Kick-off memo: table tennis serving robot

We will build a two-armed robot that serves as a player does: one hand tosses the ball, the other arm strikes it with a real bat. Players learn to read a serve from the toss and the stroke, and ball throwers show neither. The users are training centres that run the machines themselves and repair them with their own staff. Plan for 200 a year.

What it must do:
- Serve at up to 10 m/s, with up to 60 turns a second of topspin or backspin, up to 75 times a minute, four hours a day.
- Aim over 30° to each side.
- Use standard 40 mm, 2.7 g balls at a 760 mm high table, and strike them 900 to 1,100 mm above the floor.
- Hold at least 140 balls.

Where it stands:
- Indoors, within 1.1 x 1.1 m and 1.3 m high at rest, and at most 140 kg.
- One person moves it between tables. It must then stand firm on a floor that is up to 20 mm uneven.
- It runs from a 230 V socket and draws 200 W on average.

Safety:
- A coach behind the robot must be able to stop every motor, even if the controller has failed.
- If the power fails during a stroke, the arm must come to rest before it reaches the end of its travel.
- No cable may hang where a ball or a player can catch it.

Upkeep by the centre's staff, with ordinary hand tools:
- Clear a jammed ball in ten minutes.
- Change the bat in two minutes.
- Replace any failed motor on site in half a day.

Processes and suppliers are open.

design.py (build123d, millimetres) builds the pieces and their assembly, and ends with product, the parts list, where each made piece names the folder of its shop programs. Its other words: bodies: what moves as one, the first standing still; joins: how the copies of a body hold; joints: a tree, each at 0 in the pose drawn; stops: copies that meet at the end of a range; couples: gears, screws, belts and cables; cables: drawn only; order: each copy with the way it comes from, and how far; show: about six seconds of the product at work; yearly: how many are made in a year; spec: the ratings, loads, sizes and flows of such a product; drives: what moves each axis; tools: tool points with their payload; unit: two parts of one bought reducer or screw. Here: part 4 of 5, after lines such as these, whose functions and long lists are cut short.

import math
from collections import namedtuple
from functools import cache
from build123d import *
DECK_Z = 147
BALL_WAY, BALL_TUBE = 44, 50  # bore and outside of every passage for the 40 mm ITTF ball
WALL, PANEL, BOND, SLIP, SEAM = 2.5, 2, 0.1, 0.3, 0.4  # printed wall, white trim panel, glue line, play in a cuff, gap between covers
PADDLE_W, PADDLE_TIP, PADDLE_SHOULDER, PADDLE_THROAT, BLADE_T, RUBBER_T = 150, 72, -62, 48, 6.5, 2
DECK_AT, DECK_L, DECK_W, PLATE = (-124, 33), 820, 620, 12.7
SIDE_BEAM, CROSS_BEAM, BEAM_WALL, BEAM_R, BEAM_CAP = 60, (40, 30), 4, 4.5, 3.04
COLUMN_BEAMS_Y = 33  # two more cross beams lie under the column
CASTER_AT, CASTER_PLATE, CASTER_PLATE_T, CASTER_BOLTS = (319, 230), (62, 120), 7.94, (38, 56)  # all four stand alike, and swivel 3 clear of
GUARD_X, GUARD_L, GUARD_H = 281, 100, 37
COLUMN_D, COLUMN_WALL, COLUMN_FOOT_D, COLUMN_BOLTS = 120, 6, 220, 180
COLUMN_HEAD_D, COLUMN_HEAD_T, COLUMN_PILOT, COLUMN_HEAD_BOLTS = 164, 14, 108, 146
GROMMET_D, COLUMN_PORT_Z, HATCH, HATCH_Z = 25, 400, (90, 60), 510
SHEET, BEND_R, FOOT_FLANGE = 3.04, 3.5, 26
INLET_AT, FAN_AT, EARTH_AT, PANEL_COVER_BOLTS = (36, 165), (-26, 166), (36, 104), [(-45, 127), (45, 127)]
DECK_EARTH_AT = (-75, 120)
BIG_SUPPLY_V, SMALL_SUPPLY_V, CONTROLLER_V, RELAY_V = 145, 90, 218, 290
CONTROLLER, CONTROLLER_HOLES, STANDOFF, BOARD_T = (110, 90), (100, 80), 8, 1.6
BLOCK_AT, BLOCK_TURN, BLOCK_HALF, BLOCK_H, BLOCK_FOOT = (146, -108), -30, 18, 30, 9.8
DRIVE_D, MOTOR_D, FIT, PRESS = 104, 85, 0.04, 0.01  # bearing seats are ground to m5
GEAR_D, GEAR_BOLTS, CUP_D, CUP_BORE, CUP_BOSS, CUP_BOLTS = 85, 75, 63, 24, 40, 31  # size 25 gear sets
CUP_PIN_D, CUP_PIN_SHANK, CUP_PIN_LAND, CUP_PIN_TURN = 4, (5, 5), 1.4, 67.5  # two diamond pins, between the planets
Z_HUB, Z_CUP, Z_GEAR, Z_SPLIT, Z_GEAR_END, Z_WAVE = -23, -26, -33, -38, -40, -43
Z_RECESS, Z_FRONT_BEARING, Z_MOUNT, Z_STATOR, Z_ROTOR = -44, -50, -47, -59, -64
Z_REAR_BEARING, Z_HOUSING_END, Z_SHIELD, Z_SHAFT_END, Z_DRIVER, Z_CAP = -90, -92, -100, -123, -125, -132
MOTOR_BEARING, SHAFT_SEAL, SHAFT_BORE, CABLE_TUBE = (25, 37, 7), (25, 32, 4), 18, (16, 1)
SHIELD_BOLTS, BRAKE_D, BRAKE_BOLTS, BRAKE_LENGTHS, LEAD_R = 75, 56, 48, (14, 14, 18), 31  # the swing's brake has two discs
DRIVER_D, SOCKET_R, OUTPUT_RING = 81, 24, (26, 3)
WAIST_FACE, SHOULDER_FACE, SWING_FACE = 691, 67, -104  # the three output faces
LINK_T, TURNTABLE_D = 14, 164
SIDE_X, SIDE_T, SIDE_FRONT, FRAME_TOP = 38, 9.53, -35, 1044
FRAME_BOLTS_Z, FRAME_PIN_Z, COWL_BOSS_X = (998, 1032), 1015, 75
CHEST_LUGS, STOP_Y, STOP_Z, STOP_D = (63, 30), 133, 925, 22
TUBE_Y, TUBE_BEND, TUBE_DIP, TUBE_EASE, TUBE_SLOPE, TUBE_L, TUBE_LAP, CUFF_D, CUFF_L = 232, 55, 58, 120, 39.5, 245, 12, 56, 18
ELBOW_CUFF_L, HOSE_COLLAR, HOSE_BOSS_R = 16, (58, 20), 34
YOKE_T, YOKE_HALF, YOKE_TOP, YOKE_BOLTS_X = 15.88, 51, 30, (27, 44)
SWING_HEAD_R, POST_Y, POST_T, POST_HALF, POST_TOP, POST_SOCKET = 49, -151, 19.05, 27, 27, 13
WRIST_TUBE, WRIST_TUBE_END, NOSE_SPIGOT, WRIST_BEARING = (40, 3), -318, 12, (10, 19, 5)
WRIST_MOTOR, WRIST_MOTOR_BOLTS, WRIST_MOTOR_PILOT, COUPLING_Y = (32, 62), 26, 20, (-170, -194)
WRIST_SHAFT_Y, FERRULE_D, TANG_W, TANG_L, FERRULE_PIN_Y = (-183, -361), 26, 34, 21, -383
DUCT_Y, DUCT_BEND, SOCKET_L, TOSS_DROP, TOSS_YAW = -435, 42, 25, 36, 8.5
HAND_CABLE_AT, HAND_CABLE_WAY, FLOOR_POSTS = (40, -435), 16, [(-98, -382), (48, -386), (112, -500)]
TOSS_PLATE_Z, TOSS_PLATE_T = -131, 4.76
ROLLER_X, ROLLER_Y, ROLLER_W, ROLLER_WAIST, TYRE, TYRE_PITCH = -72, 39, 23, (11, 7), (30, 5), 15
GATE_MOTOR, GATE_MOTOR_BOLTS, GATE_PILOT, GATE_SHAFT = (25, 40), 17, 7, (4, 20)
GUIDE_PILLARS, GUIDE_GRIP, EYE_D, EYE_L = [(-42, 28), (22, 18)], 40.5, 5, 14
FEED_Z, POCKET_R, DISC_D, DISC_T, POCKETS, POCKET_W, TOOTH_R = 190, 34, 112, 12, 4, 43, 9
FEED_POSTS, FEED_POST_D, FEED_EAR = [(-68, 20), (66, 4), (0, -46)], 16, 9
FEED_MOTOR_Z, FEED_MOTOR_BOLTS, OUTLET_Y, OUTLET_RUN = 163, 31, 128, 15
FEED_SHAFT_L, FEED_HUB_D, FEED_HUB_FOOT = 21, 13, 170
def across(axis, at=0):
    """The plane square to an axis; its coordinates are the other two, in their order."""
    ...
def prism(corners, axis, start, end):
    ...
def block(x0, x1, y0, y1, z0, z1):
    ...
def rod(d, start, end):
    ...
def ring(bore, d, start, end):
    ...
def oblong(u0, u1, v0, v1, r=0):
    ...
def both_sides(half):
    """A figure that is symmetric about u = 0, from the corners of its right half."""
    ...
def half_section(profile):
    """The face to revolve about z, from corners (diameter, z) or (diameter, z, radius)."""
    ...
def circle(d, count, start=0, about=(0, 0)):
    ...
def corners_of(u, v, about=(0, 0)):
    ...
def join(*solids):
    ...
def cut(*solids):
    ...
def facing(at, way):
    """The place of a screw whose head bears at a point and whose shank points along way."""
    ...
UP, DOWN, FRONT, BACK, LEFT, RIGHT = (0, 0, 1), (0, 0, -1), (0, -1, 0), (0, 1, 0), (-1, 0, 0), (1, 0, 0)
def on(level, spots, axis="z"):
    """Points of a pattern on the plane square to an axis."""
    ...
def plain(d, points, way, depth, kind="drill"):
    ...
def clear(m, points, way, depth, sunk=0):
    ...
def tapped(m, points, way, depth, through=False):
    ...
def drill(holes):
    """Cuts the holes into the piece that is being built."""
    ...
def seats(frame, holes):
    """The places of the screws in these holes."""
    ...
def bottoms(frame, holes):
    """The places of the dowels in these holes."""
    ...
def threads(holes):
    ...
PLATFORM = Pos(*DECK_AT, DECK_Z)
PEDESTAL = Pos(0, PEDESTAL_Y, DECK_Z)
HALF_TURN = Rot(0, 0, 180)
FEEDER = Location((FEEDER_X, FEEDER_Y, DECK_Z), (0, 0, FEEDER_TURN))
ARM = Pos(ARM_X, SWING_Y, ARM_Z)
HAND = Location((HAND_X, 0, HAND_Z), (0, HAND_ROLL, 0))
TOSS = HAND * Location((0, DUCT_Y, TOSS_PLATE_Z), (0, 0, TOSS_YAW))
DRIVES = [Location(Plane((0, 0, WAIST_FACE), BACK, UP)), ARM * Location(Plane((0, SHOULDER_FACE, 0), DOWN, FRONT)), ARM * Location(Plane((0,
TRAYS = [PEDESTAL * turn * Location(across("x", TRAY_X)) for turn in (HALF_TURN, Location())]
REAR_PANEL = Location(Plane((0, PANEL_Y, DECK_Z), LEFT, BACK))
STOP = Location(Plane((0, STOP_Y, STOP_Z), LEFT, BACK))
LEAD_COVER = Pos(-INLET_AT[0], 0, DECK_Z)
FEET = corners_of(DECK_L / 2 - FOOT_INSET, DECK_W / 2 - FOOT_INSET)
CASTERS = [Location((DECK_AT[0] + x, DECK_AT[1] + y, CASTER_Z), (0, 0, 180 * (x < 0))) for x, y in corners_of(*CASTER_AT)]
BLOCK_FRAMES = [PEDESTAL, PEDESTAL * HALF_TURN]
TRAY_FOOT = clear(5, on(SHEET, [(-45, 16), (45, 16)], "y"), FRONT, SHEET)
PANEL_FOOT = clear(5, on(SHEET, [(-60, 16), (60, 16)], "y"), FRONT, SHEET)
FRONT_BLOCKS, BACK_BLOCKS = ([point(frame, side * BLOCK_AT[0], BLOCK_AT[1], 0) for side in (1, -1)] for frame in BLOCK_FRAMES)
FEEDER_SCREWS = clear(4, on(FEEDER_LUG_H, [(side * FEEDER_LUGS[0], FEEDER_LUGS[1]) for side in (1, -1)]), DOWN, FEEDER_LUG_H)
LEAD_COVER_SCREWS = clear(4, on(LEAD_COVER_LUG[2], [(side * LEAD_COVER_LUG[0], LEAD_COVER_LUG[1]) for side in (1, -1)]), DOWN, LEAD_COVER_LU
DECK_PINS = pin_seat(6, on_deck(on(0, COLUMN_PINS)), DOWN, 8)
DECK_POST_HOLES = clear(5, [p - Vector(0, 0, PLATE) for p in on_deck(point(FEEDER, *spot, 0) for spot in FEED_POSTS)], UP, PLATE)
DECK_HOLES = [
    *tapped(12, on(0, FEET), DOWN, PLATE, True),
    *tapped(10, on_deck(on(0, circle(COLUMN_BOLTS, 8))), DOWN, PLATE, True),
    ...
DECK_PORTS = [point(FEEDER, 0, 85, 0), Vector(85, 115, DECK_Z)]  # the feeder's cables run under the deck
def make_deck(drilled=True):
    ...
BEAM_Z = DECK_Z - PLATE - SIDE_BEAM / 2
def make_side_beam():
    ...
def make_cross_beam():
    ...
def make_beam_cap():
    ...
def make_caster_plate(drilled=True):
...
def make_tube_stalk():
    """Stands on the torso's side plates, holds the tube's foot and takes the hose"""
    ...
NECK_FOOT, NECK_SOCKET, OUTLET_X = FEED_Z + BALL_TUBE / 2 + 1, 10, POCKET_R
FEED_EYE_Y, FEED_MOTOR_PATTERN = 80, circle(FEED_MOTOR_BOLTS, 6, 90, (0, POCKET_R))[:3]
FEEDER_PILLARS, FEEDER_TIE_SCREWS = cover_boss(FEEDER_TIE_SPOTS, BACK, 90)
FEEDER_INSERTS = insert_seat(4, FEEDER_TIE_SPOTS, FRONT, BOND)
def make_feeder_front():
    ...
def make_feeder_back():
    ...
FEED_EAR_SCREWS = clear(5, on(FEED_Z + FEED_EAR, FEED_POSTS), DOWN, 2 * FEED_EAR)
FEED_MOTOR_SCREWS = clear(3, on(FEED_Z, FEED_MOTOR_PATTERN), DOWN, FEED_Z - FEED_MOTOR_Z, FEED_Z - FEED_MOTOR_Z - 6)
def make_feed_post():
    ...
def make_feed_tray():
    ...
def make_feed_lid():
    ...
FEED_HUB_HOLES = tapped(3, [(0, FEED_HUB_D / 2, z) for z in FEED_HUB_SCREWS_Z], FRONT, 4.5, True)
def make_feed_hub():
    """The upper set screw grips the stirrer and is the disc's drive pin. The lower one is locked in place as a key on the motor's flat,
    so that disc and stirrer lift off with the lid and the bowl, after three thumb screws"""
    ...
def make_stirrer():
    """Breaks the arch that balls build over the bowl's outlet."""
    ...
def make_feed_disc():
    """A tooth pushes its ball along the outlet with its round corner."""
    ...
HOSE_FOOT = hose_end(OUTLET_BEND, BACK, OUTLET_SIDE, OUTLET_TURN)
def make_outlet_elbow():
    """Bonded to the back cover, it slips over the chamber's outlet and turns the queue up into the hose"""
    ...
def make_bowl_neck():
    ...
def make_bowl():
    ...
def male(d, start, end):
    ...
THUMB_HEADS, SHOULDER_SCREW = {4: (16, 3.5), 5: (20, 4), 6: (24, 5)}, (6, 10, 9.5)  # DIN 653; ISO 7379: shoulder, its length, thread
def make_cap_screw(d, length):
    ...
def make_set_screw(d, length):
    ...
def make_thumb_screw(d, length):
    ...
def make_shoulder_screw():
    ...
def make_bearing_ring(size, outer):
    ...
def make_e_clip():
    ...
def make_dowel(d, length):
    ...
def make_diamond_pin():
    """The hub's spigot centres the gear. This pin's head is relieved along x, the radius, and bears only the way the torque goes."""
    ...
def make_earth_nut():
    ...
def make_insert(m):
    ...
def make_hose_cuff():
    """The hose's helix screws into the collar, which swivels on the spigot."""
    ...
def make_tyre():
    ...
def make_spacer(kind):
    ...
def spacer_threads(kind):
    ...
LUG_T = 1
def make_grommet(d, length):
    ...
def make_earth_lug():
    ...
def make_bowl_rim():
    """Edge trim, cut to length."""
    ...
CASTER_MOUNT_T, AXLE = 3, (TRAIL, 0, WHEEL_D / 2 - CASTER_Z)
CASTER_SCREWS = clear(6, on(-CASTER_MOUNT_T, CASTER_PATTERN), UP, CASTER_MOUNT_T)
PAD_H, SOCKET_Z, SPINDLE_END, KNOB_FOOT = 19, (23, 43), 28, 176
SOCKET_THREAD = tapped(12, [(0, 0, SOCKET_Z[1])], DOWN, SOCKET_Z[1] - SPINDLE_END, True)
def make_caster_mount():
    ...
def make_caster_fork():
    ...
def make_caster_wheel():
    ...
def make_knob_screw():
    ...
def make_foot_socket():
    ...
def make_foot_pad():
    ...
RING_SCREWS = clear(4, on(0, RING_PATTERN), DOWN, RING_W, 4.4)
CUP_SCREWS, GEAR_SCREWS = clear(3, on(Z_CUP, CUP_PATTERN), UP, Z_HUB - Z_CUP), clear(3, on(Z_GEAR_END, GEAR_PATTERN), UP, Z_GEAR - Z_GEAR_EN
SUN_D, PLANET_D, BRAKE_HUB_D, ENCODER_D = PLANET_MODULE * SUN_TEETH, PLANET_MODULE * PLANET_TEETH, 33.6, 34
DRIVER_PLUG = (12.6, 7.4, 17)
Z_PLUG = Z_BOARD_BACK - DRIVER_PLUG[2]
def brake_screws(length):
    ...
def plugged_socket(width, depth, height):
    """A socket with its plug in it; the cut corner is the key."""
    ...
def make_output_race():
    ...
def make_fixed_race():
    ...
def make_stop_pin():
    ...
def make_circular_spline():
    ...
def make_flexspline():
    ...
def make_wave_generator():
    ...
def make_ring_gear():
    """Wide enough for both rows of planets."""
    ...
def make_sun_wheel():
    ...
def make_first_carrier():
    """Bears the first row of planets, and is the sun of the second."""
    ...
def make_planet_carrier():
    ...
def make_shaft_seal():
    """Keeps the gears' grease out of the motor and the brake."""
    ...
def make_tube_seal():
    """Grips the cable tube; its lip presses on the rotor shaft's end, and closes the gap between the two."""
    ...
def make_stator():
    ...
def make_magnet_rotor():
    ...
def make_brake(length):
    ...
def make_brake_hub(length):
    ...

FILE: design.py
@cache
def make_encoder_ring():
    return turned([(d, z) for d, z, _ in oblong(CUP_BORE, ENCODER_D, Z_SHAFT_END, Z_SHAFT_END + 4.5)])


@cache
def make_output_encoder():
    d, width = OUTPUT_RING
    return turned([(a, z) for a, z, _ in oblong(CABLE_TUBE[0] + 0.06, d, Z_TUBE_END, Z_TUBE_END + width)])


@cache
def make_servo_driver():
    hole = OUTPUT_RING[0] + 2
    with BuildPart() as driver:
        join(ring(hole, DRIVER_D, Z_BOARD_BACK, Z_DRIVER), *[Pos(*spot, Z_PLUG) * plugged_socket(*DRIVER_PLUG) for spot in DRIVER_SOCKETS])
        join(block(-5, 5, ENCODER_D / 2 + 0.5, ENCODER_D / 2 + 4, Z_DRIVER, Z_DRIVER + 4.5), block(hole / 2 - 0.5, hole / 2 + 3.5, -3, 3, Z_BOARD_BACK - 1.5, Z_BOARD_BACK))  # read heads for rotor and output
        join(*[block(x - 3, x + 3, y - 2.5, y + 2.5, CAP_FLOOR, Z_BOARD_BACK) for x in (-28, -21) for y in (-8, 0, 8)])  # the bridge lies on the cap, with thermal pads
        join(*[rod(8, (x, 33, Z_DRIVER), (x, 33, Z_DRIVER + 10)) for x in (-9, 0, 9)])  # capacitors
        drill(plain(3.2, on(Z_DRIVER, SHIELD_PATTERN), DOWN, BOARD_T))
    return driver.part


# ======================================================================== Bought: electrics and small motors
BIG_SUPPLY, SMALL_SUPPLY, RELAY = (115, 215, 30), (97, 99, 30), (42, 40, 30)
SHUNT_CASE = (42, 100, 40)  # holds the buffer's can, the resistor and the fuse
BIG_SUPPLY_HOLES, SMALL_SUPPLY_HOLES = tapped(4, on(0, BIG_SUPPLY_BOLTS), UP, 5, True), tapped(3, on(0, SMALL_SUPPLY_BOLTS), UP, 5, True)
RELAY_SCREWS, INLET_SCREWS, FAN_SCREWS = clear(3, on(3, RELAY_BOLTS), DOWN, 3), clear(3, on(3, INLET_BOLTS), DOWN, 3), clear(3, on(15, FAN_BOLTS), DOWN, 15)
PANEL_DEPTH = 45 + SHEET


@cache
def make_power_supply(size):
    with BuildPart() as supply:
        Box(*size, align=(Align.CENTER, Align.CENTER, Align.MIN))
        with BuildSketch(Plane.XY.offset(size[2])), GridLocations(0, 10, 1, int(size[1] / 10) - 3):
            Rectangle(size[0] - 24, 4)
        extrude(amount=-1, mode=Mode.SUBTRACT)
        drill(BIG_SUPPLY_HOLES if size == BIG_SUPPLY else SMALL_SUPPLY_HOLES)
    return supply.part


@cache
def make_flanged_unit(size, corner):
    """The contactor, or the shunt regulator; their lower ends are level."""
    (width, length, height), foot = size, -RELAY[1] / 2
    with BuildPart() as unit:
        join(prism(oblong(-31, 31, -8, 8, 4), "z", 0, 3), prism(oblong(-width / 2, width / 2, foot, foot + length, corner), "z", 0, height))
        drill(RELAY_SCREWS)
    return unit.part


@cache
def make_mains_inlet():
    width, height = INLET_CUT
    with BuildPart() as inlet:
        join(prism(oblong(-25, 25, -28, 28, 4), "z", 0, 3), prism(oblong(-width / 2, width / 2, -height / 2, height / 2, 1), "z", -PANEL_DEPTH, 0), block(-9, 9, 10, 22, 3, 7))
        cut(prism(both_sides([(12.2, -20, 1), (12.2, -9, 0), (7, -3.7, 0)]), "z", -14, 3))  # IEC 60320 C14
        join(*[block(x - 1, x + 1, y - 2, y + 2, -14, 0) for x, y in ((-7, -14), (7, -14), (0, -10))])
        drill(INLET_SCREWS)
    return inlet.part


@cache
def make_stop_button():
    with BuildPart() as button:
        revolve(half_section([(0, -WALL - 12), (STOP_D, -WALL - 12), (STOP_D, 0), (30, 0), (30, 12), (20, 12), (20, 20), (40, 20), (40, 32, 8), (0, 32)]), Axis.Z)
        join(stop_key(0))
    return button.part


@cache
def make_stop_contacts():
    with BuildPart() as contacts:
        join(prism(oblong(-15, 15, -20, 20, 2), "z", -PANEL_DEPTH, -WALL))
        cut(rod(STOP_D, (0, 0, -WALL - 12), (0, 0, 0)))
    return contacts.part


@cache
def make_fan():
    with BuildPart() as fan:
        join(prism(oblong(-30, 30, -30, 30, 4), "z", 0, 15))
        cut(ring(26, 57, 0, 13), *[ring(d, d + 7, 13, 15) for d in (28, 39, 50)])
        join(block(-30, 30, -1, 1, 13, 15), block(-1, 1, -30, 30, 13, 15))
        drill(FAN_SCREWS)
    return fan.part


FEED_MOTOR, TOSS_MOTOR = (37, 70), (28, 22)
WRIST_MOTOR_HOLES = tapped(3, on(0, WRIST_MOTOR_PATTERN), DOWN, 6, True)
FEED_MOTOR_HOLES = tapped(3, on(0, circle(FEED_MOTOR_BOLTS, 6, 90)), DOWN, 6, True)
GATE_MOTOR_HOLES = tapped(3, on(0, circle(GATE_MOTOR_BOLTS, 2)), DOWN, 5, True)
TOSS_MOTOR_HOLES = tapped(3, on(0, TOSS_MOTOR_BOLTS), DOWN, 5, True)
COUPLING_BACK, COUPLING_FRONT = (-y for y in COUPLING_Y)
COUPLING_HOLES = tapped(4, [(10, 0, z) for z in COUPLING_SCREWS_Z], LEFT, 8, True)
WRIST_DRIVER, TOSS_DRIVER = (50, 30, 10), (80, 22, 12)
MODULE_PLUG = (8, 5, 5)
WRIST_SOCKETS = [Pos(0, v, WRIST_DRIVER[2]) for v in (-8, 8)]
TOSS_SOCKETS = [Location(Plane((11 * k - 27.5, -TOSS_DRIVER[1] / 2, TOSS_DRIVER[2] / 2), RIGHT, FRONT)) for k in range(6)]
WRIST_DRIVER_SCREWS = clear(3, on(WRIST_DRIVER[2], [(x, 0) for x, _ in WRIST_DRIVER_PATTERN]), DOWN, WRIST_DRIVER[2])
TOSS_DRIVER_SCREWS = clear(3, on(TOSS_DRIVER[2], TOSS_DRIVER_BOLTS), DOWN, TOSS_DRIVER[2])


def gearmotor(size, pilot, holes, shaft=6):
    """The case, behind its face z = 0."""
    (d, length), (pilot_d, pilot_l), bore = size, pilot, shaft + 0.06
    return turned([(0, -length), (d - 2, -length), (d - 2, -0.4 * length), (d, -0.4 * length), (d, 0), (pilot_d, 0), (pilot_d, pilot_l), (bore, pilot_l), (bore, -14), (0, -14)], holes)


@cache
def make_wrist_motor():
    return gearmotor(WRIST_MOTOR, (WRIST_MOTOR_PILOT - FIT, 2), WRIST_MOTOR_HOLES)


@cache
def make_feed_motor():
    return gearmotor(FEED_MOTOR, (12, 6), FEED_MOTOR_HOLES)


@cache
def make_gate_motor():
    return gearmotor(GATE_MOTOR, (GATE_PILOT - FIT, 2.5), GATE_MOTOR_HOLES, GATE_SHAFT[0])


@cache
def make_flatted_shaft(d, length):
    with BuildPart() as shaft:
        join(rod(d, (0, 0, -13.95), (0, 0, length)))
        cut(block(d / 2 - FLAT_DEPTH, d, -d, d, length - 13, length))
    return shaft.part


@cache
def make_toss_motor():
    d, length = TOSS_MOTOR
    return turned([(0, 0), (d, 0), (d, -length, 2), (ROLLER_BORE + 0.06, -length), (ROLLER_BORE + 0.06, -6), (0, -6)], TOSS_MOTOR_HOLES)


@cache
def make_toss_shaft():
    end = -TOSS_DROP - ROLLER_W / 2
    with BuildPart() as shaft:
        join(rod(ROLLER_BORE, (0, 0, -6.05), (0, 0, end)))
        cut(block(ROLLER_BORE / 2 - FLAT_DEPTH, 3, -3, 3, end, end + ROLLER_W - 4))
    return shaft.part


@cache
def make_coupling():
    middle = SHAFT_BACK - 1
    return turned([(6.02, COUPLING_BACK), (20, COUPLING_BACK), (20, COUPLING_FRONT), (WRIST_JOURNAL + 0.02, COUPLING_FRONT), (WRIST_JOURNAL + 0.02, middle), (6.02, middle)], COUPLING_HOLES)


@cache
def make_driver_module(size):
    with BuildPart() as module:
        join(prism(oblong(-size[0] / 2, size[0] / 2, -size[1] / 2, size[1] / 2, 2), "z", 0, size[2]))
        join(*[at * plugged_socket(*MODULE_PLUG) for at in (WRIST_SOCKETS if size == WRIST_DRIVER else TOSS_SOCKETS)])
        drill(WRIST_DRIVER_SCREWS if size == WRIST_DRIVER else TOSS_DRIVER_SCREWS)
    return module.part


@cache
def make_ball_eye():
    return turned([(0, 0), (EYE_D, 0), (EYE_D, EYE_L), (0, EYE_L)])


# ======================================================================== Places
JOINT_NAMES = ("waist", "shoulder", "swing")
SIDES = (Location(), HALF_TURN)
DECK_UNDER = DECK_Z - PLATE
CROSS_BEAMS_Y = [*(DECK_AT[1] + side * (DECK_W - CROSS_BEAM[0]) / 2 for side in (1, -1)), COLUMN_BEAMS_Y, -COLUMN_BEAMS_Y]
FOOT_PLACES = [Pos(DECK_AT[0] + x, DECK_AT[1] + y, 0) for x, y in FEET]
BEAM_CAPS = [Pos(*DECK_AT, BEAM_Z) * turn * Location(across("y", DECK_W / 2)) * Pos(side * (DECK_L - SIDE_BEAM) / 2, 0) for turn in SIDES for side in (1, -1)]
GUARDS = [Pos(DECK_AT[0] + x, DECK_AT[1] + y, DECK_UNDER - CROSS_BEAM[1] - GUARD_H / 2) * Location(across("x", -CASTER_PLATE_T / 2)) for x, y in corners_of(GUARD_X, (DECK_W - GUARD_L) / 2)]
COLUMN_FOOT, WAIST_PLATE, TURNTABLE = Pos(0, 0, DECK_Z), Pos(0, 0, WAIST_PLATE_Z), Pos(0, 0, WAIST_FACE)
BIG_SUPPLY_PLACE, SMALL_SUPPLY_PLACE = TRAYS[0] * Pos(0, BIG_SUPPLY_V, SHEET), TRAYS[1] * Pos(0, SMALL_SUPPLY_V, SHEET)
SHUNT, CONTACTOR = (TRAYS[0] * Pos(u, RELAY_V, SHEET) for u in RELAYS_U)
BOARD = TRAYS[1] * Pos(0, CONTROLLER_V, SHEET + STANDOFF)
INLET, FAN = (REAR_PANEL * Pos(*at, SHEET) for at in (INLET_AT, FAN_AT))
EARTHS = [REAR_PANEL * Location((*EARTH_AT, 0), (0, 180, 0)), Location((*DECK_EARTH_AT, DECK_Z), (0, 0, -90))]
GROMMETS = [*map(Pos, DECK_PORTS), facing((0, COLUMN_D / 2, COLUMN_PORT_Z), FRONT)]
SIDE_PLATES, SHOULDER = [Location(across("x", x)) for x in (SIDE_X, -SIDE_X - SIDE_T)], Location(across("y", SHOULDER_BACK))
BRACKETS = [Location(across("y", y)) for y in BRACKETS_Y]
CLAMPS = [bracket * Pos(SPAR_X, SPAR_Z) for bracket in BRACKETS]
LIGHT_BOARD = LIGHT * Pos(0, 0, -LIGHT_POCKET)
WRIST_DRIVER_PLACE = POST * Location((0, WRIST_DRIVER_PATTERN[0][1], 0), (0, 180, 0))
WRIST_BEARINGS = [WRIST * Pos(0, 0, z) for z in (NOSE_BACK, NOSE_FRONT - WRIST_BEARING_W)]
MOTOR_BEARINGS = [drive * Pos(0, 0, z - BEARING_W) for drive in DRIVES for z in (Z_FRONT_BEARING, Z_REAR_BEARING)]
TOSS_PLATE, TOSS_DRIVER_PLACE = HAND * Pos(0, 0, TOSS_PLATE_Z), HAND * Location((*TOSS_DRIVER_AT, TOSS_PLATE_Z), (180, 0, 0))
TOSS_MOTORS = [TOSS * Pos(*at) for at in ROLLERS]
ROLLER_PLACES = [motor * Pos(0, 0, -TOSS_DROP) for motor in TOSS_MOTORS]
GATE_MOTOR_PLACE = GATE * Location((0, 0, TOSS_PLATE_T), (180, 0, 0))
HOSE_CUFFS = [FEEDER * HOSE_FOOT, HOSE_TOP]
FEED_AXIS = FEEDER * Pos(0, POCKET_R)
FEED_MOTOR_PLACE, FEED_DISC = FEED_AXIS * Pos(0, 0, FEED_MOTOR_Z), FEED_AXIS * Pos(0, 0, FEED_Z - DISC_T / 2)
FEED_EYE = FEEDER * facing((OUTLET_X, FEED_EYE_Y, FEED_Z - BALL_WAY / 2 - 0.5), UP)


def each(frames, holes):
    return [seat for frame in frames for seat in seats(frame, holes)]


def pinned(frames, holes):
    return [pin for frame in frames for pin in bottoms(frame, holes)]


def sunk_to(frame, hole, depth):
    """The place of a set screw whose top lies so deep in its hole."""
    return frame * facing(hole.at + hole.way * depth, hole.way)


WORLD = Location()
FASTENERS = {  # what they hold: the part, and its places
    "casters": ("Screw M6x10", each(CASTERS, CASTER_SCREWS)),
    "trays": ("Screw M5x12", each(TRAYS, TRAY_FOOT)),
    "rear panel": ("Screw M5x12", seats(REAR_PANEL, PANEL_FOOT)),
    "big supply": ("Screw M4x6", seats(TRAYS[0], TRAY_BIG)),
    "small supply": ("Screw M3x6", seats(TRAYS[1], TRAY_SMALL)),
    "relays": ("Screw M3x6", each((CONTACTOR, SHUNT), RELAY_SCREWS)),
    "board spacers": ("Board spacer", seats(TRAYS[1], TRAY_BOARD)),
    "controller": ("Screw M3x6", seats(BOARD, CONTROLLER_SCREWS)),
    "inlet": ("Screw M3x6", seats(INLET, INLET_SCREWS)),
    "fan": ("Screw M3x18", seats(FAN, FAN_SCREWS)),
    "earth": ("Screw M4x8", [at * Pos(0, 0, LUG_T) for at in EARTHS]),
    "column": ("Screw M10x25", seats(COLUMN_FOOT, COLUMN_SCREWS)),
    "column pins": ("Dowel 6x16", bottoms(PLATFORM, DECK_PINS)),
    "waist plate": ("Screw M6x25", seats(WAIST_PLATE, WAIST_PLATE_BOLTS)),
    "front cover": ("Thumb screw M6x20", [Pos(at + Vector(0, 0, BLOCK_FOOT)) for at in FRONT_BLOCKS]),
    "back cover guides": ("Shoulder screw", [Pos(at) for at in BACK_BLOCKS]),
    "back cover": ("Screw M4x8", seats(BLOCK_FRAMES[1], SHROUD_SCREWS)),
    "lead cover": ("Thumb screw M4x12", seats(LEAD_COVER, LEAD_COVER_SCREWS)),
    "collar": ("Screw M4x12", seats(WORLD, COLLAR_SCREWS)),
    "feed posts": ("Screw M5x25", seats(PLATFORM, DECK_POST_HOLES)),
    "feed chamber": ("Thumb screw M5x30", seats(FEEDER, FEED_EAR_SCREWS)),
    "feed motor": ("Screw M3x10", seats(FEEDER, FEED_MOTOR_SCREWS)),
    "feed hub": ("Set screw M3x4", [sunk_to(FEED_AXIS, FEED_HUB_HOLES[0], 0)]),
    "feed disc": ("Set screw M3x8", [sunk_to(FEED_AXIS, FEED_HUB_HOLES[1], -4.5)]),
    "feeder front": ("Screw M4x30", seats(FEEDER, FEEDER_SCREWS)),
    "feeder inserts": ("Insert M4", seats(FEEDER, FEEDER_INSERTS)),
    "feeder back": ("Screw M4x12", seats(FEEDER * HALF_TURN, FEEDER_TIE_SCREWS)),
    "waist mount": ("Screw M4x30", seats(WAIST_PLATE, WAIST_PLATE_MOUNT)),
    "waist link": ("Screw M4x30", seats(TURNTABLE, output_screws(LINK_T))),
    "side plates": ("Screw M5x20", seats(TURNTABLE, TURNTABLE_SIDE_SCREWS)),
    "foot pins": ("Dowel 4x16", pinned(SIDE_PLATES, SIDE_PINS)),
    "front pins": ("Dowel 4x16", pinned(SIDE_PLATES, SIDE_FRONT_PIN)),
    "back pins": ("Dowel 4x30", pinned(SIDE_PLATES, SIDE_BACK_PIN)),
    "chest": ("Screw M4x12", seats(WORLD, CHEST_SCREWS)),
    "light inserts": ("Insert M3", seats(WORLD, LIGHT_INSERTS)),
    "light board": ("Screw M3x12", seats(LIGHT, LIGHT_RING_SCREWS)),
    "front bracket": ("Screw M6x25", seats(BRACKETS[0], BRACKET_FRAME_SCREWS)),
    "shoulder plate": ("Screw M6x40", seats(SHOULDER, SHOULDER_FRAME_SCREWS)),
    "breast": ("Screw M4x12", seats(WORLD, BREAST_SCREWS)),
    "cowls": ("Screw M4x12", each((WORLD, Pos(-2 * COWL_BOSS_X, 0, 0)), COWL_SCREWS)),
    "shoulder cover": ("Screw M4x12", seats(WORLD, SHOULDER_COVER_SCREWS)),
    "shoulder mount": ("Screw M4x30", seats(SHOULDER, SHOULDER_MOUNT)),
    "shoulder link": ("Screw M4x30", seats(YOKE, output_screws(YOKE_T))),
    "shelf": ("Screw M5x20", seats(YOKE, YOKE_SHELF_SCREWS)),
    "shelf pins": ("Dowel 4x16", bottoms(SHELF, SHELF_PINS)),
    "elbow cover": ("Screw M3x10", seats(ARM, ELBOW_SCREWS)),
    "skirt": ("Screw M3x10", seats(ARM, SKIRT_SCREWS)),
    "swing mount": ("Screw M4x30", seats(SHELF, SHELF_MOUNT)),
    "swing link": ("Screw M4x30", seats(SWING, output_screws(LINK_T))),
    "post": ("Screw M6x20", seats(SWING, SWING_POST_SCREWS)),
    "post pins": ("Dowel 4x16", bottoms(POST, POST_PINS)),
    "wrist motor": ("Screw M3x10", seats(POST, POST_MOTOR_SCREWS)),
    "wrist driver": ("Screw M3x16", seats(WRIST_DRIVER_PLACE, WRIST_DRIVER_SCREWS)),
    "wrist tube": ("Screw M4x25", seats(POST, POST_FLANGE_SCREWS)),
    "forearm": ("Screw M4x12", seats(ARM, FOREARM_SCREWS)),
    "pod": ("Screw M4x12", seats(ARM, POD_SCREWS)),
    "motor coupling": ("Set screw M4x6", [sunk_to(WRIST, COUPLING_HOLES[0], 1.5)]),
    "shaft coupling": ("Set screw M4x6", [sunk_to(WRIST, COUPLING_HOLES[1], -0.5)]),
    "wrist hub": ("Set screw M4x12", [sunk_to(WRIST, WRIST_HUB_HOLES[0], 1.5)]),
    "paddle": ("Set screw M4x6", [sunk_to(WRIST, WRIST_HUB_HOLES[1], 0)]),
    "spar pin": ("Dowel 4x16", bottoms(BRACKETS[0], SPAR_PIN)),
    "spar clamps": ("Screw M5x30", each(CLAMPS, CLAMP_SCREWS)),
    "upper arm shell": ("Screw M4x12", seats(WORLD, UPPER_SHELL_SCREWS)),
    "upper arm cover": ("Screw M4x12", seats(WORLD, UPPER_COVER_SCREWS)),
    "ball arm": ("Screw M3x8", seats(HAND, BALL_ARM_SCREWS)),
    "wrist block": ("Screw M3x6", seats(HAND, SOCKET_SCREWS)),
    "hand inserts": ("Insert M4", seats(HAND, HAND_INSERTS)),
    "hand": ("Screw M4x60", seats(TOSS_PLATE, TOSS_PLATE_SCREWS)),
    "toss motors": ("Screw M3x8", seats(TOSS_PLATE, TOSS_MOTOR_SCREWS)),
    "toss driver": ("Screw M3x16", seats(TOSS_DRIVER_PLACE, TOSS_DRIVER_SCREWS)),
    "front roller": ("Set screw M3x4", seats(ROLLER_PLACES[0], ROLLER_HOLES)),
    "rear roller": ("Set screw M3x4", seats(ROLLER_PLACES[1], ROLLER_HOLES)),
    "gate motor": ("Screw M3x8", seats(TOSS_PLATE, GATE_MOTOR_SCREWS)),
    "gate insert": ("Insert M3", [sunk_to(GATE, GATE_INSERT[0], 0.5)]),
    "gate wheel": ("Set screw M3x6", [sunk_to(GATE, GATE_INSERT[0], 0.5)]),
    "toss guide": ("Screw M4x45", seats(TOSS, GUIDE_SCREWS)),
    "floor inserts": ("Insert M3", seats(HAND, FLOOR_INSERTS)),
    "ejector floor": ("Screw M3x8", seats(HAND, FLOOR_SCREWS)),
    "tube elbow": ("Screw M3x6", seats(WORLD, ELBOW_CUFF_SCREWS)),
    "stalk": ("Screw M5x60", seats(WORLD, STALK_SCREWS)),
}
for end, cuff in zip(("outlet", "stalk"), HOSE_CUFFS):
    FASTENERS |= {
        f"{end} insert": ("Insert M4", [cuff * facing((HOSE_BOSS_R, 0, CUFF_L / 2), LEFT)]),
        f"{end} cuff": ("Thumb screw M4x12", [cuff * facing((BALL_TUBE / 2 - 1 + 12, 0, CUFF_L / 2), LEFT)]),
    }

for joint, drive, brake in zip(JOINT_NAMES, DRIVES, BRAKE_LENGTHS):
    FASTENERS |= {
        f"{joint} stop": ("Stop pin", seats(drive, RING_SCREWS[:1])),
        f"{joint} race": ("Screw M4x20", seats(drive, RING_SCREWS[1:])),
        f"{joint} cup pins": ("Diamond pin", [drive * Pos(*spot, Z_HUB + CUP_PIN_SHANK[1]) * Rot(0, 0, CUP_PIN_TURN) * Rot(180, 0, 0) for spot in CUP_PIN_PATTERN]),
        f"{joint} link pin": ("Dowel 3x8", bottoms(drive, LINK_PIN)),
        f"{joint} cup": ("Screw M3x8", seats(drive, CUP_SCREWS)),
        f"{joint} gear": ("Screw M3x12", seats(drive, GEAR_SCREWS)),
        f"{joint} case": ("Screw M3x12", seats(drive, CASE_SCREWS)),
        f"{joint} spacers": ("Drive spacer", seats(drive, END_SHIELD_HOLES[:4])),
        f"{joint} brake": ("Screw M3x25" if joint == "swing" else "Screw M3x20", seats(drive, brake_screws(brake))),
        f"{joint} cap": ("Screw M3x10", seats(drive, CAP_SCREWS)),
    }


def places(part):
    return [at for name, spots in FASTENERS.values() if name == part for at in spots]


if __name__ == "__main__":
    assembly = Compound(children=[
        PLATFORM * make_deck(),  # Deck-1
        *[Pos(*DECK_AT, BEAM_Z) * turn * Pos((DECK_L - SIDE_BEAM) / 2, 0) * make_side_beam() for turn in SIDES],  # Side beam
        *[Pos(DECK_AT[0], y, DECK_UNDER - CROSS_BEAM[1] / 2) * make_cross_beam() for y in CROSS_BEAMS_Y],  # Cross beam
        *[at * make_beam_cap() for at in BEAM_CAPS],  # Beam cap
        *[at * make_caster_plate() for at in CASTERS],  # Caster plate
        *[at * make_caster_guard() for at in GUARDS],  # Caster guard
        *[at * make_caster_mount() for at in CASTERS],  # Caster mount
        *[at * make_caster_fork() for at in CASTERS],  # Caster fork
        *[at * facing(AXLE, BACK) * make_caster_wheel() for at in CASTERS],  # Caster wheel
        *[at * make_knob_screw() for at in FOOT_PLACES],  # Knob screw
        *[at * make_foot_socket() for at in FOOT_PLACES],  # Foot socket
        *[at * make_foot_pad() for at in FOOT_PLACES],  # Foot pad
        *[at * make_grommet(GROMMET_D, PLATE) for at in GROMMETS],  # Grommet
        TOSS_PLATE * Pos(*HAND_CABLE_AT, TOSS_PLATE_T) * make_grommet(HAND_CABLE_WAY, TOSS_PLATE_T),  # Small grommet-1
        *[at * make_earth_lug() for at in EARTHS],  # Earth lug
        REAR_PANEL * Pos(*EARTH_AT, SHEET) * make_earth_nut(),  # Earth nut-1
        COLUMN_FOOT * make_column_foot(),  # Column foot-1
        Pos(0, 0, DECK_Z + PLATE) * make_column_tube(),  # Column tube-1
        Pos(0, 0, WAIST_PLATE_Z - COLUMN_HEAD_T) * make_column_head(),  # Column head-1
        WAIST_PLATE * make_waist_plate(),  # Waist plate-1
        *[at * make_electrics_tray() for at in TRAYS],  # Electrics tray
        REAR_PANEL * make_rear_panel(),  # Rear panel-1
        BIG_SUPPLY_PLACE * make_power_supply(BIG_SUPPLY),  # Drive supply-1
        SMALL_SUPPLY_PLACE * make_power_supply(SMALL_SUPPLY),  # Logic supply-1
        CONTACTOR * make_flanged_unit(RELAY, 10),  # Contactor-1
        SHUNT * make_flanged_unit(SHUNT_CASE, 1),  # Shunt regulator-1
        BOARD * make_controller_board(),  # Controller board-1
        INLET * make_mains_inlet(),  # Mains inlet-1
        STOP * make_stop_button(),  # Stop button-1
        STOP * make_stop_contacts(),  # Stop contacts-1
        FAN * make_fan(),  # Fan-1
        PEDESTAL * make_pedestal_front(),  # Pedestal front-1
        PEDESTAL * HALF_TURN * make_pedestal_back(),  # Pedestal back-1
        PEDESTAL * make_front_apron(),  # Front apron-1
        PEDESTAL * HALF_TURN * make_back_apron(),  # Back apron-1
        PEDESTAL * make_apron_recess(),  # Apron recess-1
        PEDESTAL * HALF_TURN * make_panel_shroud(),  # Panel shroud-1
        LEAD_COVER * make_lead_cover(),  # Lead cover-1
        *[at * BLOCK * make_shell_block() for at in BLOCK_FRAMES],  # Shell block
        *[at * MIRRORED_BLOCK * make_mirrored_shell_block() for at in BLOCK_FRAMES],  # Mirrored shell block
        WORLD * make_waist_collar(),  # Waist collar-1
        *[at * make_gear_housing() for at in DRIVES],  # Gear housing
        *[at * make_fixed_race() for at in DRIVES],  # Fixed race
        *[at * make_output_race() for at in DRIVES],  # Output race
        *[at * make_output_hub() for at in DRIVES],  # Output hub
        *[at * Pos(0, 0, Z_TUBE_END) * make_cable_tube() for at in DRIVES],  # Cable tube
        *[at * make_tube_seal() for at in DRIVES],  # Tube seal
        *[at * make_shaft_seal() for at in DRIVES],  # Shaft seal
        *[at * make_circular_spline() for at in DRIVES[:2]],  # Circular spline
        *[at * make_flexspline() for at in DRIVES[:2]],  # Flexspline
        *[at * make_wave_generator() for at in DRIVES[:2]],  # Wave generator
        DRIVES[2] * make_ring_gear(),  # Ring gear-1
        DRIVES[2] * make_first_carrier(),  # First carrier-1
        DRIVES[2] * make_planet_carrier(),  # Planet carrier-1
        DRIVES[2] * make_sun_wheel(),  # Sun wheel-1
        *[at * make_motor_housing() for at in DRIVES],  # Motor housing
        *[at * make_stator() for at in DRIVES],  # Stator
        *[at * make_magnet_rotor() for at in DRIVES],  # Magnet rotor
        *[at * make_rotor_shaft() for at in DRIVES],  # Rotor shaft
        *[at * make_bearing_ring(MOTOR_BEARING, True) for at in MOTOR_BEARINGS],  # Motor bearing outer
        *[at * make_bearing_ring(MOTOR_BEARING, False) for at in MOTOR_BEARINGS],  # Motor bearing inner
        *[at * make_end_shield() for at in DRIVES],  # End shield
        *[at * make_brake(BRAKE_LENGTHS[0]) for at in DRIVES[:2]],  # Brake
        *[at * make_brake_hub(BRAKE_LENGTHS[0]) for at in DRIVES[:2]],  # Brake hub
        DRIVES[2] * make_brake(BRAKE_LENGTHS[2]),  # Swing brake-1
        DRIVES[2] * make_brake_hub(BRAKE_LENGTHS[2]),  # Swing brake hub-1
        *[at * make_encoder_ring() for at in DRIVES],  # Encoder ring
        *[at * make_output_encoder() for at in DRIVES],  # Output encoder ring
        *[at * make_servo_driver() for at in DRIVES],  # Servo driver
        *[at * make_drive_cap() for at in DRIVES],  # Drive cap
        TURNTABLE * make_turntable(),  # Turntable-1
        *[at * make_side_plate() for at in SIDE_PLATES],  # Side plate
        SHOULDER * make_shoulder_plate(),  # Shoulder plate-1
        *[at * make_arm_bracket() for at in BRACKETS],  # Arm bracket
        *[at * make_spar_clamp() for at in CLAMPS],  # Spar clamp
        WORLD * make_chest_shell(),  # Chest shell-1
        WORLD * make_breast_cover(),  # Breast cover-1
        WORLD * make_left_flank(),  # Left flank-1
        WORLD * make_right_flank(),  # Right flank-1
        WORLD * make_left_cowl(),  # Left cowl-1
        WORLD * make_right_cowl(),  # Right cowl-1
        LIGHT_BOARD * make_light_board(),  # Light board-1
        LIGHT * make_light_ring(),  # Light ring-1
        LIGHT * make_badge(),  # Badge-1
        WORLD * make_shoulder_cover(),  # Shoulder cover-1
        YOKE * make_yoke_plate(),  # Yoke plate-1
        SHELF * make_yoke_shelf(),  # Yoke shelf-1
        ARM * make_elbow_cover(),  # Elbow cover-1
        ARM * make_elbow_crown(),  # Elbow crown-1
        ARM * make_elbow_skirt(),  # Elbow skirt-1
        SWING * make_swing_plate(),  # Swing plate-1
        POST * make_swing_post(),  # Swing post-1
        POST * make_wrist_motor(),  # Wrist motor-1
        POST * make_flatted_shaft(6, 30),  # Wrist motor shaft-1
        WRIST_DRIVER_PLACE * make_driver_module(WRIST_DRIVER),  # Wrist driver-1
        WRIST * make_coupling(),  # Coupling-1
        WRIST * Pos(0, 0, TUBE_START) * make_wrist_tube(),  # Wrist tube-1
        POST * Pos(0, 0, POST_T) * make_wrist_flange(),  # Wrist flange-1
        WRIST * make_wrist_nose(),  # Wrist nose-1
        *[at * make_bearing_ring(WRIST_BEARING, True) for at in WRIST_BEARINGS],  # Wrist bearing outer
        *[at * make_bearing_ring(WRIST_BEARING, False) for at in WRIST_BEARINGS],  # Wrist bearing inner
        WRIST * make_wrist_shaft(),  # Wrist shaft-1
        WRIST * Pos(0, 0, NOSE_BACK - 1) * make_e_clip(),  # E-clip-1
        WRIST * make_wrist_hub(),  # Wrist hub-1
        WRIST * make_paddle_ferrule(),  # Paddle ferrule-1
        WRIST * facing((-15, 0, -FERRULE_PIN_Y), LEFT) * make_dowel(4, 30),  # Ferrule pin-1
        PADDLE * Pos(0, 0, -BLADE_T / 2) * make_paddle_blade(),  # Paddle blade-1
        *[PADDLE * Pos(0, 0, z) * make_paddle_rubber() for z in (BLADE_T / 2, -BLADE_T / 2 - RUBBER_T)],  # Paddle rubber
        ARM * make_forearm_shell(),  # Forearm shell-1
        ARM * make_forearm_cap(),  # Forearm cap-1
        ARM * make_forearm_chin(),  # Forearm chin-1
        ARM * make_pod(),  # Pod-1
        SPAR * make_spar(),  # Spar-1
        WORLD * make_upper_arm_shell(),  # Upper arm shell-1
        WORLD * make_upper_arm_cover(),  # Upper arm cover-1
        HAND * make_ball_arm_shell(),  # Ball arm shell-1
        HAND * make_ball_arm_cap(),  # Ball arm cap-1
        HAND * make_end_cap(),  # End cap-1
        HAND * make_wrist_block(),  # Wrist block-1
        HAND * make_hand_step(),  # Hand step-1
        HAND * make_ejector_housing(),  # Ejector housing-1
        HAND * make_ejector_floor(),  # Ejector floor-1
        HAND * make_visor_frame(),  # Visor frame-1
        HAND * make_visor(),  # Visor-1
        TOSS_PLATE * make_toss_plate(),  # Toss plate-1
        TOSS * make_toss_guide(),  # Toss guide-1
        TOSS * make_toss_tray(),  # Toss tray-1
        *[at * make_toss_motor() for at in TOSS_MOTORS],  # Toss motor
        *[at * make_toss_shaft() for at in TOSS_MOTORS],  # Toss motor shaft
        *[at * make_toss_roller() for at in ROLLER_PLACES],  # Toss roller
        *[at * Pos(0, 0, side * TYRE_PITCH / 2) * make_tyre() for at in ROLLER_PLACES for side in (-1, 1)],  # Tyre
        TOSS_DRIVER_PLACE * make_driver_module(TOSS_DRIVER),  # Toss driver-1
        GATE_MOTOR_PLACE * make_gate_motor(),  # Gate motor-1
        GATE_MOTOR_PLACE * Rot(0, 0, 90) * make_flatted_shaft(*GATE_SHAFT),  # Gate motor shaft-1
        GATE * make_gate_wheel(),  # Gate wheel-1
        *[at * make_ball_eye() for at in (TOSS * TOSS_EYE, FEED_EYE, HAND * QUEUE_EYE)],  # Ball eye
        WORLD * make_tube_elbow(),  # Tube elbow-1
        facing(TUBE_TOP + SLOPE * TUBE_LAP, -SLOPE) * make_ball_tube(),  # Ball tube-1
        WORLD * make_tube_stalk(),  # Tube stalk-1
        *[at * make_hose_cuff() for at in HOSE_CUFFS],  # Hose cuff
        *[FEEDER * Pos(*at) * make_feed_post() for at in FEED_POSTS],  # Feed post
        FEEDER * make_feed_tray(),  # Feed tray-1
        FEEDER * make_feed_lid(),  # Feed lid-1
        FEED_MOTOR_PLACE * make_feed_motor(),  # Feed motor-1
        FEED_MOTOR_PLACE * Rot(0, 0, 90) * make_flatted_shaft(6, FEED_SHAFT_L),  # Feed motor shaft-1
        FEED_AXIS * make_feed_hub(),  # Feed hub-1
        FEED_AXIS * make_stirrer(),  # Stirrer-1
        FEED_DISC * make_feed_disc(),  # Feed disc-1
        FEEDER * make_outlet_elbow(),  # Outlet elbow-1
        FEEDER * make_feeder_front(),  # Feeder front-1
        FEEDER * HALF_TURN * make_feeder_back(),  # Feeder back-1
        FEEDER * make_bowl_neck(),  # Bowl neck-1
        FEEDER * make_bowl(),  # Bowl-1
        FEEDER * make_bowl_rim(),  # Bowl rim-1
        *[at * make_cap_screw(3, 6) for at in places("Screw M3x6")],  # Screw M3x6
        *[at * make_cap_screw(3, 8) for at in places("Screw M3x8")],  # Screw M3x8
        *[at * make_cap_screw(3, 10) for at in places("Screw M3x10")],  # Screw M3x10
        *[at * make_cap_screw(3, 12) for at in places("Screw M3x12")],  # Screw M3x12
        *[at * make_cap_screw(3, 16) for at in places("Screw M3x16")],  # Screw M3x16
        *[at * make_cap_screw(3, 18) for at in places("Screw M3x18")],  # Screw M3x18
        *[at * make_cap_screw(3, 20) for at in places("Screw M3x20")],  # Screw M3x20
        *[at * make_cap_screw(3, 25) for at in places("Screw M3x25")],  # Screw M3x25
        *[at * make_cap_screw(4, 6) for at in places("Screw M4x6")],  # Screw M4x6
        *[at * make_cap_screw(4, 8) for at in places("Screw M4x8")],  # Screw M4x8
        *[at * make_cap_screw(4, 12) for at in places("Screw M4x12")],  # Screw M4x12
        *[at * make_cap_screw(4, 20) for at in places("Screw M4x20")],  # Screw M4x20
        *[at * make_cap_screw(4, 25) for at in places("Screw M4x25")],  # Screw M4x25
        *[at * make_cap_screw(4, 30) for at in places("Screw M4x30")],  # Screw M4x30
        *[at * make_cap_screw(4, 45) for at in places("Screw M4x45")],  # Screw M4x45
        *[at * make_cap_screw(4, 60) for at in places("Screw M4x60")],  # Screw M4x60
        *[at * make_cap_screw(5, 12) for at in places("Screw M5x12")],  # Screw M5x12
        *[at * make_cap_screw(5, 20) for at in places("Screw M5x20")],  # Screw M5x20
        *[at * make_cap_screw(5, 25) for at in places("Screw M5x25")],  # Screw M5x25
        *[at * make_cap_screw(5, 30) for at in places("Screw M5x30")],  # Screw M5x30
        *[at * make_cap_screw(5, 60) for at in places("Screw M5x60")],  # Screw M5x60
        *[at * make_cap_screw(6, 10) for at in places("Screw M6x10")],  # Screw M6x10
        *[at * make_cap_screw(6, 20) for at in places("Screw M6x20")],  # Screw M6x20
        *[at * make_cap_screw(6, 25) for at in places("Screw M6x25")],  # Screw M6x25
        *[at * make_cap_screw(6, 40) for at in places("Screw M6x40")],  # Screw M6x40
        *[at * make_cap_screw(10, 25) for at in places("Screw M10x25")],  # Screw M10x25
        *[at * make_set_screw(3, 4) for at in places("Set screw M3x4")],  # Set screw M3x4
        *[at * make_set_screw(3, 6) for at in places("Set screw M3x6")],  # Set screw M3x6
        *[at * make_set_screw(3, 8) for at in places("Set screw M3x8")],  # Set screw M3x8
        *[at * make_set_screw(4, 6) for at in places("Set screw M4x6")],  # Set screw M4x6
        *[at * make_set_screw(4, 12) for at in places("Set screw M4x12")],  # Set screw M4x12
        *[at * make_thumb_screw(4, 12) for at in places("Thumb screw M4x12")],  # Thumb screw M4x12
        *[at * make_thumb_screw(5, 30) for at in places("Thumb screw M5x30")],  # Thumb screw M5x30
        *[at * make_thumb_screw(6, 20) for at in places("Thumb screw M6x20")],  # Thumb screw M6x20
        *[at * make_shoulder_screw() for at in places("Shoulder screw")],  # Shoulder screw
        *[at * make_dowel(3, 8) for at in places("Dowel 3x8")],  # Dowel 3x8
        *[at * make_dowel(4, 16) for at in places("Dowel 4x16")],  # Dowel 4x16
        *[at * make_dowel(4, 30) for at in places("Dowel 4x30")],  # Dowel 4x30
        *[at * make_dowel(6, 16) for at in places("Dowel 6x16")],  # Dowel 6x16
        *[at * make_diamond_pin() for at in places("Diamond pin")],  # Diamond pin
        *[at * make_stop_pin() for at in places("Stop pin")],  # Stop pin
        *[at * make_spacer("drive") for at in places("Drive spacer")],  # Drive spacer
        *[at * make_spacer("board") for at in places("Board spacer")],  # Board spacer
        *[at * make_insert(3) for at in places("Insert M3")],  # Insert M3
        *[at * make_insert(4) for at in places("Insert M4")],  # Insert M4
    ])


# ======================================================================== Product
def named(*copies):
    """Names of copies; a piece's name alone stands for its first copy."""
    return [name if name.startswith("@") or name.rpartition("-")[2].isdigit() else f"{name}-1" for name in copies]


def several(piece, count):
    return [f"{piece}-{k + 1}" for k in range(count)]


def copy(number, *pieces):
    return [f"{piece}-{number}" for piece in pieces]


def fasteners(*jobs):
    names, counts = {}, {}
    for job, (part, spots) in FASTENERS.items():
        names[job] = several(part, counts.get(part, 0) + len(spots))[-len(spots):]
        counts[part] = counts.get(part, 0) + len(spots)
    return [name for job in jobs for name in names[job]]


def xyz(vector):
    return [round(c, 5) + 0.0 for c in vector]


WHITE, DARK, GREY, BLACK, TEAL, RED = "white paint", "#2b2c30 paint", "#9a9a9e paint", "#17171a paint", "#0a7a7e plastic", "#c22530"
STEEL, ALLOY = "mild steel S235", "aluminium 6061-T6"
MADE = {  # material and finish: the pieces
    (STEEL, BLACK): ["Deck", "Side beam", "Cross beam", "Beam cap", "Caster plate", "Caster guard", "Column foot", "Column tube", "Column head"],
    (STEEL, "zinc steel"): ["Waist plate", "Feed post"],
    ("galvanised steel DX51D", "zinc steel"): ["Electrics tray", "Rear panel"],
    ("steel C45", "steel"): ["Rotor shaft", "Output hub"],
    ("stainless steel 303", "stainless steel"): ["Wrist shaft", "Feed hub"],
    ("stainless steel 304", "stainless steel"): ["Stirrer", "Cable tube"],
    (ALLOY, "aluminium"): ["Motor housing", "End shield", "Drive cap", "Turntable", "Side plate", "Shoulder plate", "Arm bracket", "Spar clamp", "Yoke plate", "Yoke shelf", "Swing plate", "Swing post", "Wrist flange", "Wrist tube", "Spar", "Toss plate", "Toss roller"],
    (ALLOY, "#1d1d20 anodised"): ["Gear housing", "Wrist nose", "Wrist hub", "Paddle ferrule"],
    ("ABS", "white plastic"): ["Front apron", "Back apron"],
    ("ABS", "#2b2c30 plastic"): ["Pedestal front", "Pedestal back", "Bowl"],
    ("ABS", "#17171a plastic"): ["Badge", "Panel shroud"],
    ("ABS", "grey plastic"): ["Shell block", "Mirrored shell block"],
    ("acetal (POM)", "white plastic"): ["Feed disc"],
    ("resin", "#e8fbff plastic"): ["Light ring"],
    ("acrylic", TEAL): ["Ball tube"],
    ("resin", WHITE): ["Apron recess", "Left flank", "Right flank", "Left cowl", "Right cowl", "Pod", "Forearm cap", "Forearm chin", "Upper arm shell", "Ball arm cap"],
    ("resin", DARK): ["Waist collar", "Chest shell", "Breast cover", "Forearm shell", "Hand step", "Feeder front", "Feeder back", "Shoulder cover"],
    ("resin", GREY): ["Elbow cover", "Elbow skirt", "Upper arm cover", "Ball arm shell", "Ejector housing", "Ejector floor"],
    ("resin", BLACK): ["Elbow crown", "End cap", "Visor frame"],
    ("resin", TEAL): ["Tube elbow"],
    ("resin", "#007478 clear"): ["Visor"],
    ("PA12", WHITE): ["Wrist block"],
    ("PA12", DARK): ["Tube stalk", "Bowl neck"],
    ("PA12", "#17171a plastic"): ["Gate wheel", "Lead cover"],
    ("PA12", "grey plastic"): ["Toss guide", "Toss tray", "Feed tray", "Feed lid", "Outlet elbow"],
    ("plywood", RED + " paint"): ["Paddle blade"],
    ("rubber", RED + " rubber"): ["Paddle rubber"],
    ("FR4", "green plastic"): ["Controller board", "Light board"],
}

STRAIN_WAVE_SET, PLANETARY_SET = "hollow strain wave gear set, size 25, 100:1", "hollow two-stage planetary gear set, 85 mm, 9:1"
FRAMELESS, CROSSED_ROLLER, HOLDING_BRAKE = "frameless servo motor 69 x 30, wound for 3300 rpm at 48 V, 1.2 N m rated, 3.2 N m peak at 27 A", "sealed crossed roller bearing 35 x 95 x 15 with bolt holes", "spring-applied brake 24 V 7 W, 1.5 N m"
STROKE_BRAKE = "spring-applied two-disc brake 24 V 9 W, 3 N m, closing in 20 ms"
CASTER, FOOT, STOP_SWITCH = "plate swivel caster 66 mm, 80 kg", "levelling foot 48 mm with M12 socket", "emergency stop button 22 mm, latching, two normally closed contacts"
WRIST_GEARMOTOR, FEED_GEARMOTOR = "brushless gear motor 32 mm, 48 V 40 W, 50:1, with absolute encoder", "gear motor 37 mm, 24 V 8 W, 30 rpm, 1.5 N m"
ROLLER_MOTOR, GATE_GEARMOTOR = "brushless motor 28 mm, 24 V 15 W", "gear motor 25 mm, 24 V 4 W, 100 rpm, 0.3 N m, with absolute encoder"
UNITS = {  # what is bought, material, finish, grams, threads
    "Caster mount": (CASTER, "steel", "blackened steel", 160),
    "Caster fork": (CASTER, "steel", "blackened steel", 170),
    "Caster wheel": (CASTER, "PA6", "#26262a plastic", 100),
    "Knob screw": ("seven-lobe knob screw 80 mm, M12 x 150", "steel", "#17171a plastic", 230, male(12, KNOB_FOOT, SPINDLE_END)),
    "Foot socket": (FOOT, "steel", "chrome", 45, threads(SOCKET_THREAD)),
    "Foot pad": (FOOT, "PA6", "#26262a plastic", 35),
    "Grommet": ("ribbed push-in bush 25 mm", "PA6", "black plastic", 3),
    "Small grommet": ("ribbed push-in bush 16 mm", "PA6", "black plastic", 1),
    "Earth lug": ("serrated ring terminal M4 for the earth wire", "brass", "brass", 1),
    "Drive supply": ("power supply 230 V to 48 V 7.3 A, 350 W, 150% for a second, with terminal cover", "aluminium", "aluminium", 760, threads(BIG_SUPPLY_HOLES)),  # its case takes screws 3 mm deep at most
    "Logic supply": ("power supply 230 V to 24 V 3.2 A, 75 W, with terminal cover", "aluminium", "aluminium", 250, threads(SMALL_SUPPLY_HOLES)),
    "Contactor": ("DC contactor 48 V 50 A with mirror contact, coil 24 V 3 W", "PA6", "black plastic", 190),
    "Shunt regulator": ("shunt regulator 54 V 50 W with 10000 uF buffer and 20 A output fuse", "aluminium", "aluminium", 150),
    "Mains inlet": ("IEC 60320 C14 inlet module 250 V 4 A with fuse, switch, filter and terminal boot", "PA6", "black plastic", 70),
    "Stop button": (STOP_SWITCH, "PA6", "red plastic", 30),
    "Stop contacts": (STOP_SWITCH, "PA6", "black plastic", 35),
    "Fan": ("fan 60 mm with finger guard, 24 V 2 W", "PA6", "black plastic", 45),
    "Fixed race": (CROSSED_ROLLER, "bearing steel 100Cr6", "blackened steel", 350),
    "Output race": (CROSSED_ROLLER, "bearing steel 100Cr6", "blackened steel", 270),
    "Circular spline": (STRAIN_WAVE_SET, "steel", "steel", 130),
    "Flexspline": (STRAIN_WAVE_SET, "steel", "steel", 45),
    "Wave generator": (STRAIN_WAVE_SET, "steel", "steel", 110),
    "Ring gear": (PLANETARY_SET, "steel", "steel", 170),
    "First carrier": (PLANETARY_SET, "steel", "steel", 85),
    "Planet carrier": (PLANETARY_SET, "steel", "steel", 95),
    "Sun wheel": (PLANETARY_SET, "steel", "steel", 12),
    "Shaft seal": ("radial shaft seal 25 x 32 x 4", "rubber NBR", "black rubber", 3),
    "Tube seal": ("V-ring VA 16", "rubber NBR", "black rubber", 1),
    "Stator": (FRAMELESS, "steel", "copper", 400),
    "Magnet rotor": (FRAMELESS, "steel", "blackened steel", 95),
    "Brake": (HOLDING_BRAKE, "steel", "blackened steel", 160),
    "Brake hub": (HOLDING_BRAKE, "steel", "steel", 35),
    "Swing brake": (STROKE_BRAKE, "steel", "blackened steel", 205),
    "Swing brake hub": (STROKE_BRAKE, "steel", "steel", 50),
    "Encoder ring": ("absolute magnetic encoder ring 24 x 34, 17 bit", "steel", "blackened steel", 14),
    "Output encoder ring": ("absolute magnetic encoder ring 16 x 26, 17 bit", "steel", "blackened steel", 7),
    "Servo driver": ("servo driver 48 V 30 A with CAN, enable input, two encoder read heads and brake output", "FR4", "green plastic", 50),
    "Diamond pin": ("hardened diamond locating pin, head 4 x 3, ground press shank 5 m6 x 5", "steel", "steel", 0.9),
    "Stop pin": ("urethane-faced stop pin M4 x 20", "steel", "#d9a21b plastic", 4, male(4, 0, -20)),
    "Drive spacer": ("hexagon spacer M3 x 25, male and female", "brass", "brass", 5, spacer_threads("drive")),
    "Board spacer": ("hexagon spacer M3 x 8, male and female", "brass", "brass", 2, spacer_threads("board")),

    "Wrist motor": (WRIST_GEARMOTOR, "steel", "blackened steel", 250, threads(WRIST_MOTOR_HOLES)),
    "Wrist motor shaft": (WRIST_GEARMOTOR, "steel", "steel", 10),
    "Wrist driver": ("potted servo driver 48 V 3 A with CAN", "PA6", "black plastic", 25),
    "Coupling": ("set screw coupling 6 to 10 mm, 20 x 24", "aluminium", "aluminium", 17, threads(COUPLING_HOLES)),
    "Toss motor": (ROLLER_MOTOR, "aluminium", "blackened steel", 45, threads(TOSS_MOTOR_HOLES)),
    "Toss motor shaft": (ROLLER_MOTOR, "steel", "steel", 5),
    "Toss driver": ("potted CAN node 24 V: two brushless drivers 2 A, one gear motor driver, two inputs", "PA6", "black plastic", 28),
    "Gate motor": (GATE_GEARMOTOR, "steel", "zinc steel", 70, threads(GATE_MOTOR_HOLES)),
    "Gate motor shaft": (GATE_GEARMOTOR, "steel", "steel", 4),
    "Ball eye": ("diffuse photoelectric sensor 5 mm, 24 V", "stainless steel", "stainless steel", 3),
    "Feed motor": (FEED_GEARMOTOR, "steel", "zinc steel", 200, threads(FEED_MOTOR_HOLES)),
    "Feed motor shaft": (FEED_GEARMOTOR, "steel", "steel", 10),
    "Bowl rim": ("edge trim 12 x 11, 1060 mm", "PVC", "#c9c9cc plastic", 110),
    "Hose cuff": ("swivel cuff for 44 mm helix hose", "PA6", "black plastic", 25),
    "Thumb screw M4x12": ("knurled thumb screw DIN 653 M4 x 12", "steel", "zinc steel", 7, male(4, 0, -12)),
    "Thumb screw M5x30": ("knurled thumb screw DIN 653 M5 x 30", "steel", "zinc steel", 14, male(5, 0, -30)),
    "Thumb screw M6x20": ("knurled thumb screw DIN 653 M6 x 20", "steel", "zinc steel", 22, male(6, 0, -20)),  # finger-tight on the ABS blocks
    "Shoulder screw": ("shoulder screw ISO 7379 6 x 10, M5", "steel", "blackened steel", 6, male(5, 0, -SHOULDER_SCREW[2])),
}
STANDARD = {"Motor bearing outer": "BEARING 6805", "Motor bearing inner": "BEARING 6805", "Wrist bearing outer": "BEARING 6800", "Wrist bearing inner": "BEARING 6800", "E-clip": "DIN6799 8", "Earth nut": "ISO4032 M4", "Ferrule pin": "ISO2338 4x30", "Tyre": "ORING 30x5", "Insert M3": "INSERT M3x4", "Insert M4": "INSERT M4x8"}
STANDARD |= {part: f"{norm} {part.split()[-1]}" for part, _ in FASTENERS.values() for kind, norm in (("Screw", "ISO4762"), ("Set screw", "ISO4026"), ("Dowel", "ISO2338")) if part.startswith(kind)}
PIECES = {
    **{name: {"folder": name.lower().replace(" ", "_"), "material": material, "finish": finish} for (material, finish), names in MADE.items() for name in names},
    **{name: dict(zip(("bought", "material", "finish", "grams", "threads"), unit)) for name, unit in UNITS.items()},
    **{name: {"bought": size} for name, size in STANDARD.items()},
}
PIECES["Deck"]["threads"] = threads(DECK_HOLES)

# ---- What moves as one
GEAR_SETS = [copy(k, "Circular spline", "Flexspline", "Wave generator") for k in (1, 2)] + [named("Ring gear", "Planet carrier", "Sun wheel")]
BRAKES = [copy(k, "Brake", "Brake hub") for k in (1, 2)] + [named("Swing brake", "Swing brake hub")]


def motor_bearings(k, side):
    return [f"Motor bearing {side}-{2 * k - 1}", f"Motor bearing {side}-{2 * k}"]


def drive_case(k):
    screws = fasteners(*[f"{JOINT_NAMES[k - 1]} {job}" for job in ("stop", "race", "gear", "case", "spacers", "brake", "cap", "mount")])
    return [*copy(k, "Gear housing", "Fixed race", "Motor housing", "Shaft seal", "Stator", "End shield", "Servo driver", "Drive cap"), GEAR_SETS[k - 1][0], BRAKES[k - 1][0], *motor_bearings(k, "outer"), *screws]


def drive_output(k):
    screws = fasteners(*[f"{JOINT_NAMES[k - 1]} {job}" for job in ("cup pins", "link pin", "cup", "link")])
    return [*copy(k, "Output race", "Output hub", "Cable tube", "Tube seal", "Output encoder ring"), GEAR_SETS[k - 1][1], *screws]
